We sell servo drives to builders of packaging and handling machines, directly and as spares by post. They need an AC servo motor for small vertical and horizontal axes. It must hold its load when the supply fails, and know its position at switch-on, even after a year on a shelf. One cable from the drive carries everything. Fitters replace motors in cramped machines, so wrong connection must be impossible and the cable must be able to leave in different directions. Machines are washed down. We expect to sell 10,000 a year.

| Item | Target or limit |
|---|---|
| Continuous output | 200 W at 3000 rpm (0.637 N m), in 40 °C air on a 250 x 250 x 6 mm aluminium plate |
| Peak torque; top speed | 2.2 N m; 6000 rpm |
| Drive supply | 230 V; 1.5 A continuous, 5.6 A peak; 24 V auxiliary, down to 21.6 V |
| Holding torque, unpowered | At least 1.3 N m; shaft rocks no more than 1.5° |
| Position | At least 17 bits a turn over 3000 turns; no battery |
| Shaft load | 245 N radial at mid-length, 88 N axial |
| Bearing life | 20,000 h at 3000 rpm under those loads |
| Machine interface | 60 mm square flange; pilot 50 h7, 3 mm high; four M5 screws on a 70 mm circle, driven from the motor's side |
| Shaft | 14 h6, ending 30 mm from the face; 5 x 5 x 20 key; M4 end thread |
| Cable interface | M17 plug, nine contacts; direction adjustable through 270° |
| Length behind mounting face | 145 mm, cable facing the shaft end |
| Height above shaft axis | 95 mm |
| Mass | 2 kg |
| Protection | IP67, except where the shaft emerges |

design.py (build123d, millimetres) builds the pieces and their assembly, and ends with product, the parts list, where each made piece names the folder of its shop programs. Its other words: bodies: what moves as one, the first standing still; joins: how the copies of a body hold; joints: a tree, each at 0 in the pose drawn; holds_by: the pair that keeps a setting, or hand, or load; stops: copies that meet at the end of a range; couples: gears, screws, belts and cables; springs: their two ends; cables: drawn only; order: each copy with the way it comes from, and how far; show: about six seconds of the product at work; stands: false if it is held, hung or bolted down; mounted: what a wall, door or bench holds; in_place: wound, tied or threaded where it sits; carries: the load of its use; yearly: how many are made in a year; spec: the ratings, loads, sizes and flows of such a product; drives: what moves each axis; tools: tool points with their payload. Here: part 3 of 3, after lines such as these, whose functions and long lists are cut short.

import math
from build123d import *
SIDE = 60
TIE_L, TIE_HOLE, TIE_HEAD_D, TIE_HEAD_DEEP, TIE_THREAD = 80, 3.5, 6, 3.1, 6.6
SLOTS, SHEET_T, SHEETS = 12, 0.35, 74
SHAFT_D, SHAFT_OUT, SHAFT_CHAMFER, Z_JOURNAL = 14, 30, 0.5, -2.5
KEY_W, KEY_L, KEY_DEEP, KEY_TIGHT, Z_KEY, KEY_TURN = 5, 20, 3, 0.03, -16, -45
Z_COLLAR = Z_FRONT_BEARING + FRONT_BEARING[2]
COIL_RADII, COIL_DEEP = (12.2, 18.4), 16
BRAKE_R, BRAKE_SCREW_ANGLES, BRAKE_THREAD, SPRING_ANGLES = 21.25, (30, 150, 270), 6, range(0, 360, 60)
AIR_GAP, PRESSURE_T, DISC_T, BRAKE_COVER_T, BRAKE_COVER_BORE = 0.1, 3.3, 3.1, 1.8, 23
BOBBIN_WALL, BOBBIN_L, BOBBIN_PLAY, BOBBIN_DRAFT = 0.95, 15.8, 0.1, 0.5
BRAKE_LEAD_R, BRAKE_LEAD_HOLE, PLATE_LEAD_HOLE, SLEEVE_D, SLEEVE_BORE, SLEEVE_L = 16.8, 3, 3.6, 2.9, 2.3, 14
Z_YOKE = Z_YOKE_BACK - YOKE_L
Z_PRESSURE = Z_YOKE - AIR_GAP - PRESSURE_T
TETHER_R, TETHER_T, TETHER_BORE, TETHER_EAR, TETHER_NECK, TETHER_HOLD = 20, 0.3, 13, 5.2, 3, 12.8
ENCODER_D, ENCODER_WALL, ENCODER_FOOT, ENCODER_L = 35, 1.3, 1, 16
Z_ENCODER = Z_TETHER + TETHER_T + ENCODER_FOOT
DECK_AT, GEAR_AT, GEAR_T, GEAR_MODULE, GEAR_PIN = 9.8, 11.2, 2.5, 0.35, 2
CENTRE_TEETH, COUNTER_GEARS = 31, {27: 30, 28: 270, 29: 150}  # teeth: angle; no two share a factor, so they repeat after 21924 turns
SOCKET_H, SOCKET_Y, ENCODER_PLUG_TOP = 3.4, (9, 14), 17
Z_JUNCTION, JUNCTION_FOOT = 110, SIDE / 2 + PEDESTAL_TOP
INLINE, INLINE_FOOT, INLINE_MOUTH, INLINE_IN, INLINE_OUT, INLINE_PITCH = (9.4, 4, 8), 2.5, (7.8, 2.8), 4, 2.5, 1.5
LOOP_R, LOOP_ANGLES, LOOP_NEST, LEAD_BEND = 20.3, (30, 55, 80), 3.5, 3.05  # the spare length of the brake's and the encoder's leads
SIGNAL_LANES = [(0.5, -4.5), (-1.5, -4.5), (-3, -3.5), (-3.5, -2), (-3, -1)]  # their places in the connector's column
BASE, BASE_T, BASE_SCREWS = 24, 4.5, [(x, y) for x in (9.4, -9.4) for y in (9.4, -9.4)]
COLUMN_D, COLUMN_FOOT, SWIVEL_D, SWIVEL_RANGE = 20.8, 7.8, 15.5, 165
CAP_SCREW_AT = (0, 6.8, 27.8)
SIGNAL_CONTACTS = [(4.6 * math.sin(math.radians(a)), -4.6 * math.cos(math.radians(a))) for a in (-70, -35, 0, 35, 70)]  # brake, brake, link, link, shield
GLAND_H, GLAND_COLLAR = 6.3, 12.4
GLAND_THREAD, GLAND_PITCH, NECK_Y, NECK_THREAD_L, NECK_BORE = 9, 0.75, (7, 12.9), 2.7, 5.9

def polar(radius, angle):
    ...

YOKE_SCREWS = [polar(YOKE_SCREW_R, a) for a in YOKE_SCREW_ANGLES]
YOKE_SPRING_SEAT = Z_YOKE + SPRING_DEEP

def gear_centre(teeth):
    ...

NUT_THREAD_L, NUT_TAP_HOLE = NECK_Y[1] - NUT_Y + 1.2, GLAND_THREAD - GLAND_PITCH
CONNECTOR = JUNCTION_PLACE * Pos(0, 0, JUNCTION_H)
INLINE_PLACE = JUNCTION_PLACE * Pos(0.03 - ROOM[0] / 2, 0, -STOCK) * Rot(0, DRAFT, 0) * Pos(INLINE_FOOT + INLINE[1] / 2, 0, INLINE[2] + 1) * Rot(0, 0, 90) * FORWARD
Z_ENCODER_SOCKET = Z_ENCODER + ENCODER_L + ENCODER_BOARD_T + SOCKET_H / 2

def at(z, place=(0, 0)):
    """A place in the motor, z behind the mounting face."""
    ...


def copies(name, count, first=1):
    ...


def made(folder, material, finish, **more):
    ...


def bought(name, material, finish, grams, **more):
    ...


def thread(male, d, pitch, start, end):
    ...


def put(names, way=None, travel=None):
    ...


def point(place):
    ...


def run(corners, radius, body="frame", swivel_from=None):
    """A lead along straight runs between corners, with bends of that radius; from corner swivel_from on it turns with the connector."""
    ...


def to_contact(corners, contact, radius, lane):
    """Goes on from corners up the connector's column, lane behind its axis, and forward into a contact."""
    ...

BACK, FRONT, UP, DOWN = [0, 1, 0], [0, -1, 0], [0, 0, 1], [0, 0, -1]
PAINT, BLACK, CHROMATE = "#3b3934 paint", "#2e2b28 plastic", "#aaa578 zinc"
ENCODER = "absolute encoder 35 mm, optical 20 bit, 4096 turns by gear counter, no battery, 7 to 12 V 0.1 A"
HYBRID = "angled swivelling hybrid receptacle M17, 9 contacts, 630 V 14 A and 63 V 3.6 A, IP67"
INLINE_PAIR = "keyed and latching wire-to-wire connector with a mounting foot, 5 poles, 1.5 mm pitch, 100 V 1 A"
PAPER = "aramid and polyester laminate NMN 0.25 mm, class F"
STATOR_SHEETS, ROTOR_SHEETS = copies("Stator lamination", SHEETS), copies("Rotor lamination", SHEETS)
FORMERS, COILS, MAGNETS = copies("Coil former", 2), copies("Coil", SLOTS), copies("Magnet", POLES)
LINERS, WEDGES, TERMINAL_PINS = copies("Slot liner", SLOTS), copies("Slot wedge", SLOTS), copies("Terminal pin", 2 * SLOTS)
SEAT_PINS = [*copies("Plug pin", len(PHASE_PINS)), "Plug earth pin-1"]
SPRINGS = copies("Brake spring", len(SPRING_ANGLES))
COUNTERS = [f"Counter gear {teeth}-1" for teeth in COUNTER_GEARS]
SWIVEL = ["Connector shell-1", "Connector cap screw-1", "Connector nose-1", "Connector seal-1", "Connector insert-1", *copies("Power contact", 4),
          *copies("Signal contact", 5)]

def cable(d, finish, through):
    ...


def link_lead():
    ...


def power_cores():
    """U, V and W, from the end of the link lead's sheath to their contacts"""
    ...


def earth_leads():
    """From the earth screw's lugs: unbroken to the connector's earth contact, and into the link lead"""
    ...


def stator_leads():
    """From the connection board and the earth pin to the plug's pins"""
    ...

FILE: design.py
def signal_leads():
    """The brake's two leads, and the link's pair with its drain wire. Each hangs in a loop beside the encoder, from which its plug draws 45 mm, and goes on
    from the inline socket to its contact"""
    coil, sleeve, socket = Z_YOKE + COIL_DEEP - BOBBIN_WALL, Z_YOKE + COIL_DEEP + SLEEVE_L + 0.9, SIDE / 2 + ENCODER_PLUG_TOP
    leads = []
    for nest, x in enumerate((0.55, -0.55)):
        lane = Z_JUNCTION - 9.3 - 1.1 * nest
        way = [(x, coil, SIDE / 2 + BRAKE_LEAD_R), (x, sleeve, SIDE / 2 + BRAKE_LEAD_R), (x, lane, SIDE / 2 + LOOP_R + 1)]
        leads.append((1, "yellow plastic", way, lane, nest))
    for nest, x, colour in ((2, 2, "orange plastic"), (1, 0, "grey plastic"), (0, -2, "black plastic")):
        leads.append((0.9, colour, [(x, Z_ENCODER_SOCKET, socket), (x, Z_ENCODER_SOCKET, socket + 5)], Z_JUNCTION + 9.2 + 1.1 * nest, nest))
    for k, ((d, colour, way, lane, nest), contact, (across, behind)) in enumerate(zip(leads, SIGNAL_CONTACTS, SIGNAL_LANES)):
        plug, top = (point(INLINE_PLACE * Pos((k - 2) * INLINE_PITCH, 0, z)) for z in (INLINE[2] + INLINE_OUT, 0))
        arc = [polar(LOOP_R, 90 + a) for a in (*LOOP_ANGLES[:-1], LOOP_ANGLES[-1] + nest * LOOP_NEST)]
        loop = [(x, lane, SIDE / 2 + z) for x, z in arc] + [(x, plug[1], SIDE / 2 + z) for x, z in arc[:0:-1]]
        yield cable(d, colour, run([*way, *loop, (plug[0], plug[1], SIDE / 2 + LOOP_R + 0.5), plug], LEAD_BEND))
        yield cable(d, colour, to_contact([top, (*top[:2], top[2] + 2), (across, Z_JUNCTION + behind, JUNCTION_FOOT + 18)], contact, LEAD_BEND, behind))


product = {
    "name": "AC servo motor 200 W with brake",
    "yearly": 10000,
    "pieces": {
        "Front flange": made("front_flange", "aluminium A380", "aluminium"),
        "Stator frame": made("stator_frame", "aluminium 6063-T6", PAINT),
        "Brake housing": made("brake_housing", "aluminium A380", PAINT),
        "Rear plate": made("rear_plate", "aluminium A380", PAINT),
        "Encoder cover": made("encoder_cover", "aluminium A380", PAINT),
        "Junction housing": made("junction_housing", "aluminium A380", PAINT),
        "Grommet": made("grommet", "rubber NBR", "#2c2829 rubber"),
        "Stator lamination": made("stator_lamination", "electrical steel M270-35A", "steel"),
        "Coil former": made("coil_former", "PPS-GF40", "#e8e2cf plastic"),
        "Connection board": made("connection_board", "FR4", "green"),
        "Shaft": made("shaft", "steel C45", "bright steel"),
        "Rotor lamination": made("rotor_lamination", "electrical steel M270-35A", "steel"),
        "Balance ring": made("balance_ring", "brass C260", "brass"),
        "Brake yoke": made("brake_yoke", "mild steel S235", "zinc steel"),
        "Brake bobbin": made("brake_bobbin", "PPS-GF40", "#2447b0 plastic"),
        "Brake spring": made("brake_spring", "spring steel", "steel"),
        "Pressure plate": made("pressure_plate", "mild steel S235", "blackened steel"),
        "Brake cover plate": made("brake_cover_plate", "mild steel S235", "blackened steel"),
        "Friction disc": made("friction_disc", "bakelite", "#7a4630 plastic"),  # a fibre-filled phenolic friction compound, 0.35 or more on steel
        "Brake hub": made("brake_hub", "sintered steel", "steel"),
        "Spacer": made("spacer", "free-cutting steel 11SMnPb30", "blackened steel"),
        "Dust shield": made("dust_shield", "galvanised steel DX51D", "zinc steel"),
        "Bearing retainer": made("bearing_retainer", "galvanised steel DX51D", "zinc steel"),
        "Encoder tether": made("encoder_tether", "stainless spring steel 301", "stainless steel"),
        "Plug seat": made("plug_seat", "PBT-GF30 V0", BLACK),
        "Plug body": made("plug_body", "PBT-GF30 V0", "#37332e plastic",
                          threads=[thread(True, GLAND_THREAD, GLAND_PITCH, (0, NECK_Y[1], GLAND_H), (0, NECK_Y[1] - NECK_THREAD_L, GLAND_H))]),
        "Gland nut": made("gland_nut", "PA6-GF30 V0", "#37332e plastic", threads=[thread(False, GLAND_THREAD, GLAND_PITCH, (0, 0, 0), (0, 0, NUT_THREAD_L))]),
        "Coil": bought("enamelled copper wire 0.355 mm class F, 74 turns", "copper", "copper", 5.2),
        "Encapsulation": bought("mineral-filled epoxy potting resin, class F", "epoxy resin", "#3a2c1c plastic", 22),
        "Slot liner": bought(f"slot liner of {PAPER}", "aramid paper", "#efe6cc plastic", 0.2),
        "Slot wedge": bought(f"slot wedge of {PAPER}", "aramid paper", "#efe6cc plastic", 0.16),
        "Terminal pin": bought("tinned bronze wrap pin 0.7 x 5 with a knurled end", "phosphor bronze", "tin", 0.02),
        "Earth pin": bought("tinned bronze solder pin 1 x 12 with a knurled end", "phosphor bronze", "tin", 0.08),
        "Magnet": bought("arc magnet NdFeB N42SH 7 x 2.5 x 25.8, nickel plated", "neodymium", "nickel", 3.4),
        "Magnet wrap": bought("aramid cord, wound wet with epoxy", "aramid cord", "#c9a93a plastic", 0.7),
        "Brake coil": bought("enamelled copper wire 0.2 mm class F, 1380 turns in layers: brake coil 24 V 0.32 A", "copper", "copper", 38),
        "Lead sleeve": bought("silicone insulating sleeving 2.3 x 2.9, class H", "silicone", "#b5482a rubber", 0.05),
        "Lead bush": bought("flanged nylon cable bush for a 13 mm hole, 3 mm wall", "PA6", "white plastic", 0.13),

        "Encoder case": bought(ENCODER, "zinc", "aluminium", 46,
                               threads=[thread(False, 2.5, 0.45, (0, y, -ENCODER_FOOT), (0, y, 4.5)) for y in (TETHER_HOLD, -TETHER_HOLD)]),
        "Encoder hub": bought(ENCODER, "stainless steel", "stainless steel", 12),
        **{f"Counter gear {teeth}": bought(ENCODER, "acetal", "white plastic", 0.5) for teeth in COUNTER_GEARS},
        "Encoder board": bought(ENCODER, "FR4", "green", 4),
        "Encoder plug": bought("keyed crimp plug, 3 poles, 2 mm pitch", "PA6", "white plastic", 0.2),
        "Earth lug": bought("upright ring terminal M3, 0.25 to 1 mm2", "copper", "tin", 0.3),
        "Earth washer": bought("serrated lock washer DIN 6798 A 3.2", "spring steel", "zinc steel", 0.05),
        "Inline socket": bought(INLINE_PAIR, "PA6", "white plastic", 0.4),
        "Inline plug": bought(INLINE_PAIR, "PA6", "white plastic", 0.3),
        "Connector base": bought(HYBRID, "zinc", CHROMATE, 15),
        "Connector shell": bought(HYBRID, "zinc", CHROMATE, 45, threads=[thread(False, 2.5, 0.45, CAP_SCREW_AT, (*CAP_SCREW_AT[:2], CAP_SCREW_AT[2] - 3))]),
        "Connector cap screw": bought(HYBRID, "steel", "nickel", 0.3),
        "Connector nose": bought(HYBRID, "brass", "nickel", 9),
        "Connector seal": bought(HYBRID, "rubber FKM", "black rubber", 0.2),
        "Connector insert": bought(HYBRID, "PBT", "#4a474c plastic", 2),
        "Power contact": bought(HYBRID, "brass", "gold", 0.15),
        "Signal contact": bought(HYBRID, "brass", "gold", 0.06),
        "Plug pin": bought("barbed solder pin 1 mm, 250 V 8 A", "brass", "gold", 0.09),
        "Plug earth pin": bought("barbed solder pin 1 mm, long, 250 V 8 A", "brass", "gold", 0.1),
        "Plug insert": bought("keyed socket insert, 4 poles, 250 V 8 A", "PBT", "black plastic", 1.4),
        "Gland bush": bought("gland sealing bush for a 5.6 mm cable", "rubber NBR", "black rubber", 0.1),
        # Greased for life, with low-friction seals; clearance C3, since the m5 journals widen the inner rings.
        "Front bearing inner ring": {"bought": "BEARING 6202 2RSL C3", "material": "steel"},
        "Front bearing outer ring": {"bought": "BEARING 6202 2RSL C3", "material": "steel"},
        "Rear bearing inner ring": {"bought": "BEARING 6001 2RSL C3", "material": "steel"},
        "Rear bearing outer ring": {"bought": "BEARING 6001 2RSL C3", "material": "steel"},
        "Wave washer": bought("wave spring washer for bearing 6202, 34.6 x 29 x 0.4, 60 N", "spring steel", "bright steel", 0.88, flexible=True),
        "Circlip": bought("shaft circlip DIN 471 12 x 1, groove 11.5 x 1.1", "spring steel", "blackened spring steel", 0.5),
        "Key": bought("parallel key DIN6885 A 5 x 5 x 20, steel C45", "steel C45", "bright steel", 3.7),
        "Housing O-ring": {"bought": "ORING 52x1"},
        "Cover O-ring": {"bought": "ORING 45x1"},
        "Base O-ring": {"bought": "ORING 16x1.5"},
        "Junction gasket": bought("O-ring 23.5 x 1.5", "rubber NBR", "black rubber", 0.17),
        "Seat O-ring": {"bought": "ORING 12x1"},
        "Plug O-ring": {"bought": "ORING 10x1"},
        "Core key": {"bought": "ISO2338 3x4"},
        # These dowels are a push fit, m6 in H7, in the frame and the rear plate, and are shut in by blind holes.
        "Flange dowel": {"bought": "ISO2338 2x6"},
        "Housing dowel": {"bought": "ISO2338 2x20"},
        # Every screw but the earth screw goes in with a medium thread-locking compound
        "Tie screw": bought("motor tie bolt M3 x 80, hexagon socket head, class 12.9", "alloy steel 42CrMo4", "blackened steel", 4.9,
                            threads=[thread(True, 3, 0.5, (0, 0, 18 - TIE_L), (0, 0, -TIE_L))]),
        "Cover screw": {"bought": "ISO4762 M3x10", "finish": "blackened steel"},
        "Junction screw": {"bought": "ISO4762 M3x10", "finish": "blackened steel"},
        "Yoke screw": {"bought": "ISO4762 M2.5x12"},
        "Hub screw": {"bought": "ISO4762 M3x16"},
        "Base screw": {"bought": "ISO4762 M2.5x10", "finish": "blackened steel"},
        "Tether screw": {"bought": "ISO4762 M2.5x12"},
        "Brake screw": {"bought": "ISO7380 M3x12"},
        "Earth screw": {"bought": "ISO7380 M3x6"},
        "Retainer screw": {"bought": "ISO7380 M2.5x6"},
        "Encoder screw": {"bought": "ISO7380 M2.5x4"},
        "Seat screw": {"bought": "ISO10642 M2x5"},
        "Plug screw": {"bought": "ISO7045 M2x8", "finish": "#5c5952 steel"},
    },
    "bodies": {
        "frame": ["Front flange-1"],
        "rotor": ["Shaft-1", "Key-1", *ROTOR_SHEETS, *copies("Balance ring", 2), *MAGNETS, "Magnet wrap-1", "Front bearing inner ring-1",
                  "Rear bearing inner ring-1", "Circlip-1", "Brake hub-1", "Friction disc-1", "Encoder hub-1", "Hub screw-1"],
        "pressure plate": ["Pressure plate-1"],
        "swivel": SWIVEL,
        **{f"counter {teeth}": [copy] for teeth, copy in zip(COUNTER_GEARS, COUNTERS)},
    },
    "joins": [
        *[[a, b, "glue"] for stack in (STATOR_SHEETS, ROTOR_SHEETS) for a, b in zip(stack, stack[1:])],  # bonding varnish
        [STATOR_SHEETS[-1], "Stator frame-1", "press"],
        ["Core key-1", "Stator frame-1", "press"],
        ["Earth pin-1", STATOR_SHEETS[-1], "press"],  # it goes through eighteen laminations
        *[[former, STATOR_SHEETS[k], "glue"] for former, k in zip(FORMERS, (0, -1))],  # by the potting resin, like the liners and wedges
        *[[paper, coil, "glue"] for papers in (LINERS, WEDGES) for paper, coil in zip(papers, COILS)],
        *[[coil, FORMERS[1], "linked"] for coil in COILS],
        *[[pin, FORMERS[1], "press"] for pin in TERMINAL_PINS],
        *[[pin, other, "solder"] for k, pin in enumerate(TERMINAL_PINS) for other in (COILS[k // 2], "Connection board-1")],
        *[["Encapsulation-1", other, "glue"] for other in (*FORMERS, "Connection board-1", "Stator frame-1", "Plug seat-1")],
        *[[ROTOR_SHEETS[k], "Shaft-1", "glue"] for k in (0, SHEETS // 2, -1)],
        *[[magnet, "Balance ring-1", "glue"] for magnet in MAGNETS],
        *[[magnet, "Magnet wrap-1", "glue"] for magnet in MAGNETS],
        *[[ring, "Shaft-1", "glue"] for ring in copies("Balance ring", 2)],
        *[[name, "Shaft-1", "press"] for name in ("Front bearing inner ring-1", "Rear bearing inner ring-1", "Brake hub-1", "Key-1")],
        ["Circlip-1", "Shaft-1", "snap"], ["Grommet-1", "Junction housing-1", "snap"],
        ["Brake bobbin-1", "Brake yoke-1", "glue"], ["Lead sleeve-1", "Brake yoke-1", "glue"], ["Brake coil-1", "Brake bobbin-1", "linked"],
        ["Encoder board-1", "Encoder case-1", "glue"],
        ["Encoder plug-1", "Encoder board-1", "press"],  # a latch holds it
        ["Inline socket-1", "Junction housing-1", "glue"], ["Plug insert-1", "Plug body-1", "glue"],  # both with epoxy, once they are wired
        *[[pin, "Plug seat-1", "press"] for pin in SEAT_PINS],
    ],
    "joints": [
        {"name": "shaft", "type": "hinge", "on": "frame", "moves": "rotor", "at": point(at(Z_COLLAR)), "axis": BACK},
        # The brake coil draws the plate off the disc, and the springs put it back when the current stops.
        {"name": "brake", "type": "slide", "on": "frame", "moves": "pressure plate", "at": point(at(Z_PRESSURE)), "axis": BACK, "range": [0, AIR_GAP]},
        {"name": "swivel", "type": "hinge", "on": "frame", "moves": "swivel", "at": point(CONNECTOR * Pos(0, 0, BASE_T)), "axis": UP,
         "range": [-SWIVEL_RANGE, SWIVEL_RANGE], "holds_by": ["Connector shell-1", "Connector base-1"]},
        *[{"name": f"counter {teeth}", "type": "hinge", "on": "frame", "moves": f"counter {teeth}", "at": point(at(Z_ENCODER + GEAR_AT + 1, gear_centre(teeth))),
           "axis": BACK} for teeth in COUNTER_GEARS],
    ],
    "stops": [{"joint": "brake", "at": 0, "between": ["Pressure plate-1", "Friction disc-1"]},
              {"joint": "brake", "at": AIR_GAP, "between": ["Pressure plate-1", "Brake yoke-1"]}],
    "couples": [{"follows": f"counter {teeth}", "drive": "shaft", "ratio": -CENTRE_TEETH / teeth, "between": [copy, "Encoder hub-1"]}
                for teeth, copy in zip(COUNTER_GEARS, COUNTERS)],
    "springs": [{"copy": copy, "from": ["frame", point(at(YOKE_SPRING_SEAT, polar(BRAKE_R, a)))],
                 "to": ["pressure plate", point(at(Z_YOKE - AIR_GAP, polar(BRAKE_R, a)))]} for copy, a in zip(SPRINGS, SPRING_ANGLES)],
    "drives": [
        {"joint": "shaft", "by": ["Coil-1", "Magnet-1"], "rated": 0.637, "peak": 2.2, "speed": 36000, "brake": True},
    ],
    "tools": [{"on": "Shaft-1", "at": point(at(Z_KEY)), "payload_kg": 25}],
    # Supplies, all from the servo drive in its cabinet through the one connector:
    #   phases U, V, W: 230 V, 1.5 A rated and 5.6 A peak; 0.34 mm2 ETFE cores, link lead, plug, pins, connection board, coils in star
    #   earth: the top contact; 0.75 mm2 unbroken to the earth screw in the junction housing, whose bare joint faces and screws bond cover, plates and frame;
    #          from that screw a second way, through the link lead and the plug's leading pin, to the pin in the stator core
    #   brake: 24 V, 0.32 A from the drive's safe brake output; two leads through the inline connector to the brake coil
    #   encoder: 7 to 12 V, 0.1 A, with its serial link on one pair and a drain wire, through the inline connector to the plug on the encoder's board
    #   protection: fuses, the current limit and the winding's thermal model are the drive's
    #   stop: the motor has no switch; the drive's safe torque off cuts the phases and drops the brake
    "cables": [link_lead(), *power_cores(), *earth_leads(), *stator_leads(), *signal_leads()],
    "order": [
        {"group": "terminal ring", "steps": [put(FORMERS[1]), put(TERMINAL_PINS, BACK, 8)]},
        {"group": "stator", "steps": [
            put(STATOR_SHEETS[0]), *[put(sheet, BACK, 5) for sheet in STATOR_SHEETS[1:]], put(LINERS, BACK, 35), put("Earth pin-1", BACK, 10),
            put(FORMERS[0], FRONT, 10), put("@terminal ring", BACK, 12), *[{"put": [coil], "in_place": "wound"} for coil in COILS],
            put(WEDGES, BACK, 40), put("Connection board-1", BACK, 10)]},
        {"group": "plug seat", "steps": [put("Plug seat-1"), put(SEAT_PINS, UP, 15), put("Seat O-ring-1", DOWN, 8)]},
        {"group": "brake housing", "steps": [put("Brake housing-1"), put("Housing O-ring-1", FRONT, 5)]},
        # The core slides in along its key. Its leads are soldered to the seat's tails through the frame's open rear, and are then cast in.
        {"group": "frame", "steps": [
            put("Stator frame-1"), put("Core key-1", DOWN, 8), put("@stator", FRONT, 50), put("@plug seat", UP, 10), put(copies("Seat screw", 2), UP, 15),
            {"put": ["Encapsulation-1"], "in_place": "poured"}, put("Housing dowel-1", BACK, 10), put("@brake housing", BACK, 25)]},
        {"group": "rotor", "steps": [
            put("Shaft-1"), put("Balance ring-1", BACK, 90), *[put(sheet, BACK, 90) for sheet in ROTOR_SHEETS], put(MAGNETS, BACK, 90),
            put("Balance ring-2", BACK, 65), {"put": ["Magnet wrap-1"], "in_place": "wound"}, put("Brake hub-1", BACK, 55)]},
        {"group": "brake coil", "steps": [put("Brake bobbin-1"), {"put": ["Brake coil-1"], "in_place": "wound"}]},
        {"group": "brake", "steps": [
            put("Brake yoke-1"), put("@brake coil", FRONT, 20), put("Lead sleeve-1", BACK, 10), put(SPRINGS, FRONT, 15), put("Pressure plate-1", FRONT, 10),
            put(copies("Spacer", 3), FRONT, 10), put("Friction disc-1", FRONT, 10), put("Brake cover plate-1", FRONT, 10), put(copies("Brake screw", 3), FRONT, 15),
            put("Rear plate-1", BACK, 20), put(copies("Yoke screw", len(YOKE_SCREWS)), BACK, 15), put("Housing O-ring-2", FRONT, 35), put("Cover O-ring-1", BACK, 8)]},
        {"group": "flange", "steps": [put("Front flange-1"), put("Flange dowel-1", BACK, 10), put("Housing O-ring-3", BACK, 5), put("Wave washer-1", BACK, 15)]},
        {"group": "encoder", "steps": [put(["Encoder case-1", "Encoder hub-1", *COUNTERS, "Encoder board-1"]), put("Encoder tether-1", FRONT, 10),
                                       put(copies("Encoder screw", 2), FRONT, 10)]},
        # Junction housing, connector and power plug are wired on the bench as one harness.
        {"group": "junction", "steps": [
            put("Junction housing-1"), put("Lead bush-1", UP, 5), put("Base O-ring-1", UP, 5), put("Connector base-1", UP, 5), put(copies("Base screw", 4), UP, 15),
            put(SWIVEL, UP, 10), put("Grommet-1", FRONT, 10), put("Earth lug-1", DOWN, 25), put("Earth lug-2", DOWN, 20), put("Earth washer-1", DOWN, 20),
            put("Earth screw-1", DOWN, 25), put(["Inline socket-1", "Inline plug-1"], DOWN, 15)]},
        {"group": "plug", "steps": [put("Plug body-1"), put("Plug insert-1", DOWN, 12), put("Gland bush-1", BACK, 5), put("Gland nut-1", BACK, 12)]},
        # The brake goes onto its hub in the open, with 24 V on its coil, so that the disc is free to find the teeth.
        # Each bearing is pressed by its inner ring while the shaft's other end is supported.
        put("@rotor"), put("@brake", BACK, 55), put("Dust shield-1", BACK, 25), put(["Rear bearing inner ring-1", "Rear bearing outer ring-1"], BACK, 25),
        put("Circlip-1", BACK, 15), put("Bearing retainer-1", BACK, 15), put(copies("Retainer screw", 3), BACK, 20),
        # A fixture guides the frame and holds the shaft by an arbor in its end thread, so that the magnets can't strike the bore; bearing and flange follow over that arbor.
        put("@frame", FRONT, 125), put(["Front bearing inner ring-1", "Front bearing outer ring-1"], FRONT, 45), put("@flange", FRONT, 45),
        put(copies("Tie screw", 4), BACK, 100),
        put(copies("Spacer", 2, 4), BACK, 15), put("@encoder", BACK, 15), put("Hub screw-1", BACK, 25), put(copies("Tether screw", 2), BACK, 40),
        # The inline plug is led out through the cover's opening on its loop, and is mated with the junction housing held above it.
        put("Encoder plug-1", UP, 25), put("Encoder cover-1", BACK, 40), put(copies("Cover screw", 4), BACK, 50),
        put("Junction gasket-1", UP, 5), put("@junction", UP, 10), put(copies("Junction screw", 4), UP, 12),
        put("Plug O-ring-1", UP, 8), put("@plug", UP, 10), put(copies("Plug screw", 4), UP, 25),
        put("Key-1", [-0.707, 0, -0.707], 10),
    ],
    "show": [
        {"move": {"swivel": -90}, "seconds": 0.8}, {"move": {"swivel": 0}, "seconds": 0.7}, {"move": {"brake": AIR_GAP}, "seconds": 0.3},
        {"move": {"shaft": 1080}, "seconds": 2.4, "steady": True}, {"move": {"shaft": 900}, "seconds": 0.7}, {"move": {"shaft": 720}, "seconds": 0.7},
        {"move": {"brake": 0}, "seconds": 0.3},
    ],
    "carries": [{"on": ["Shaft-1"], "newtons": 245}],
    "stands": False,
    "mounted": ["Front flange-1"],
    "spec": {
        "grams": 1700, "volts": 230, "watts": 200, "ip": 67, "mates": [["Front flange-1", "PCD 70"]],
        "loads": [{"on": "Shaft-1", "newtons": 245, "way": DOWN, "at": point(at(Z_KEY))}, {"on": "Shaft-1", "newtons": 88, "way": BACK, "at": point(at(-SHAFT_OUT))},
                  {"joint": "shaft", "newton_metres": 2.2}],
    },
}
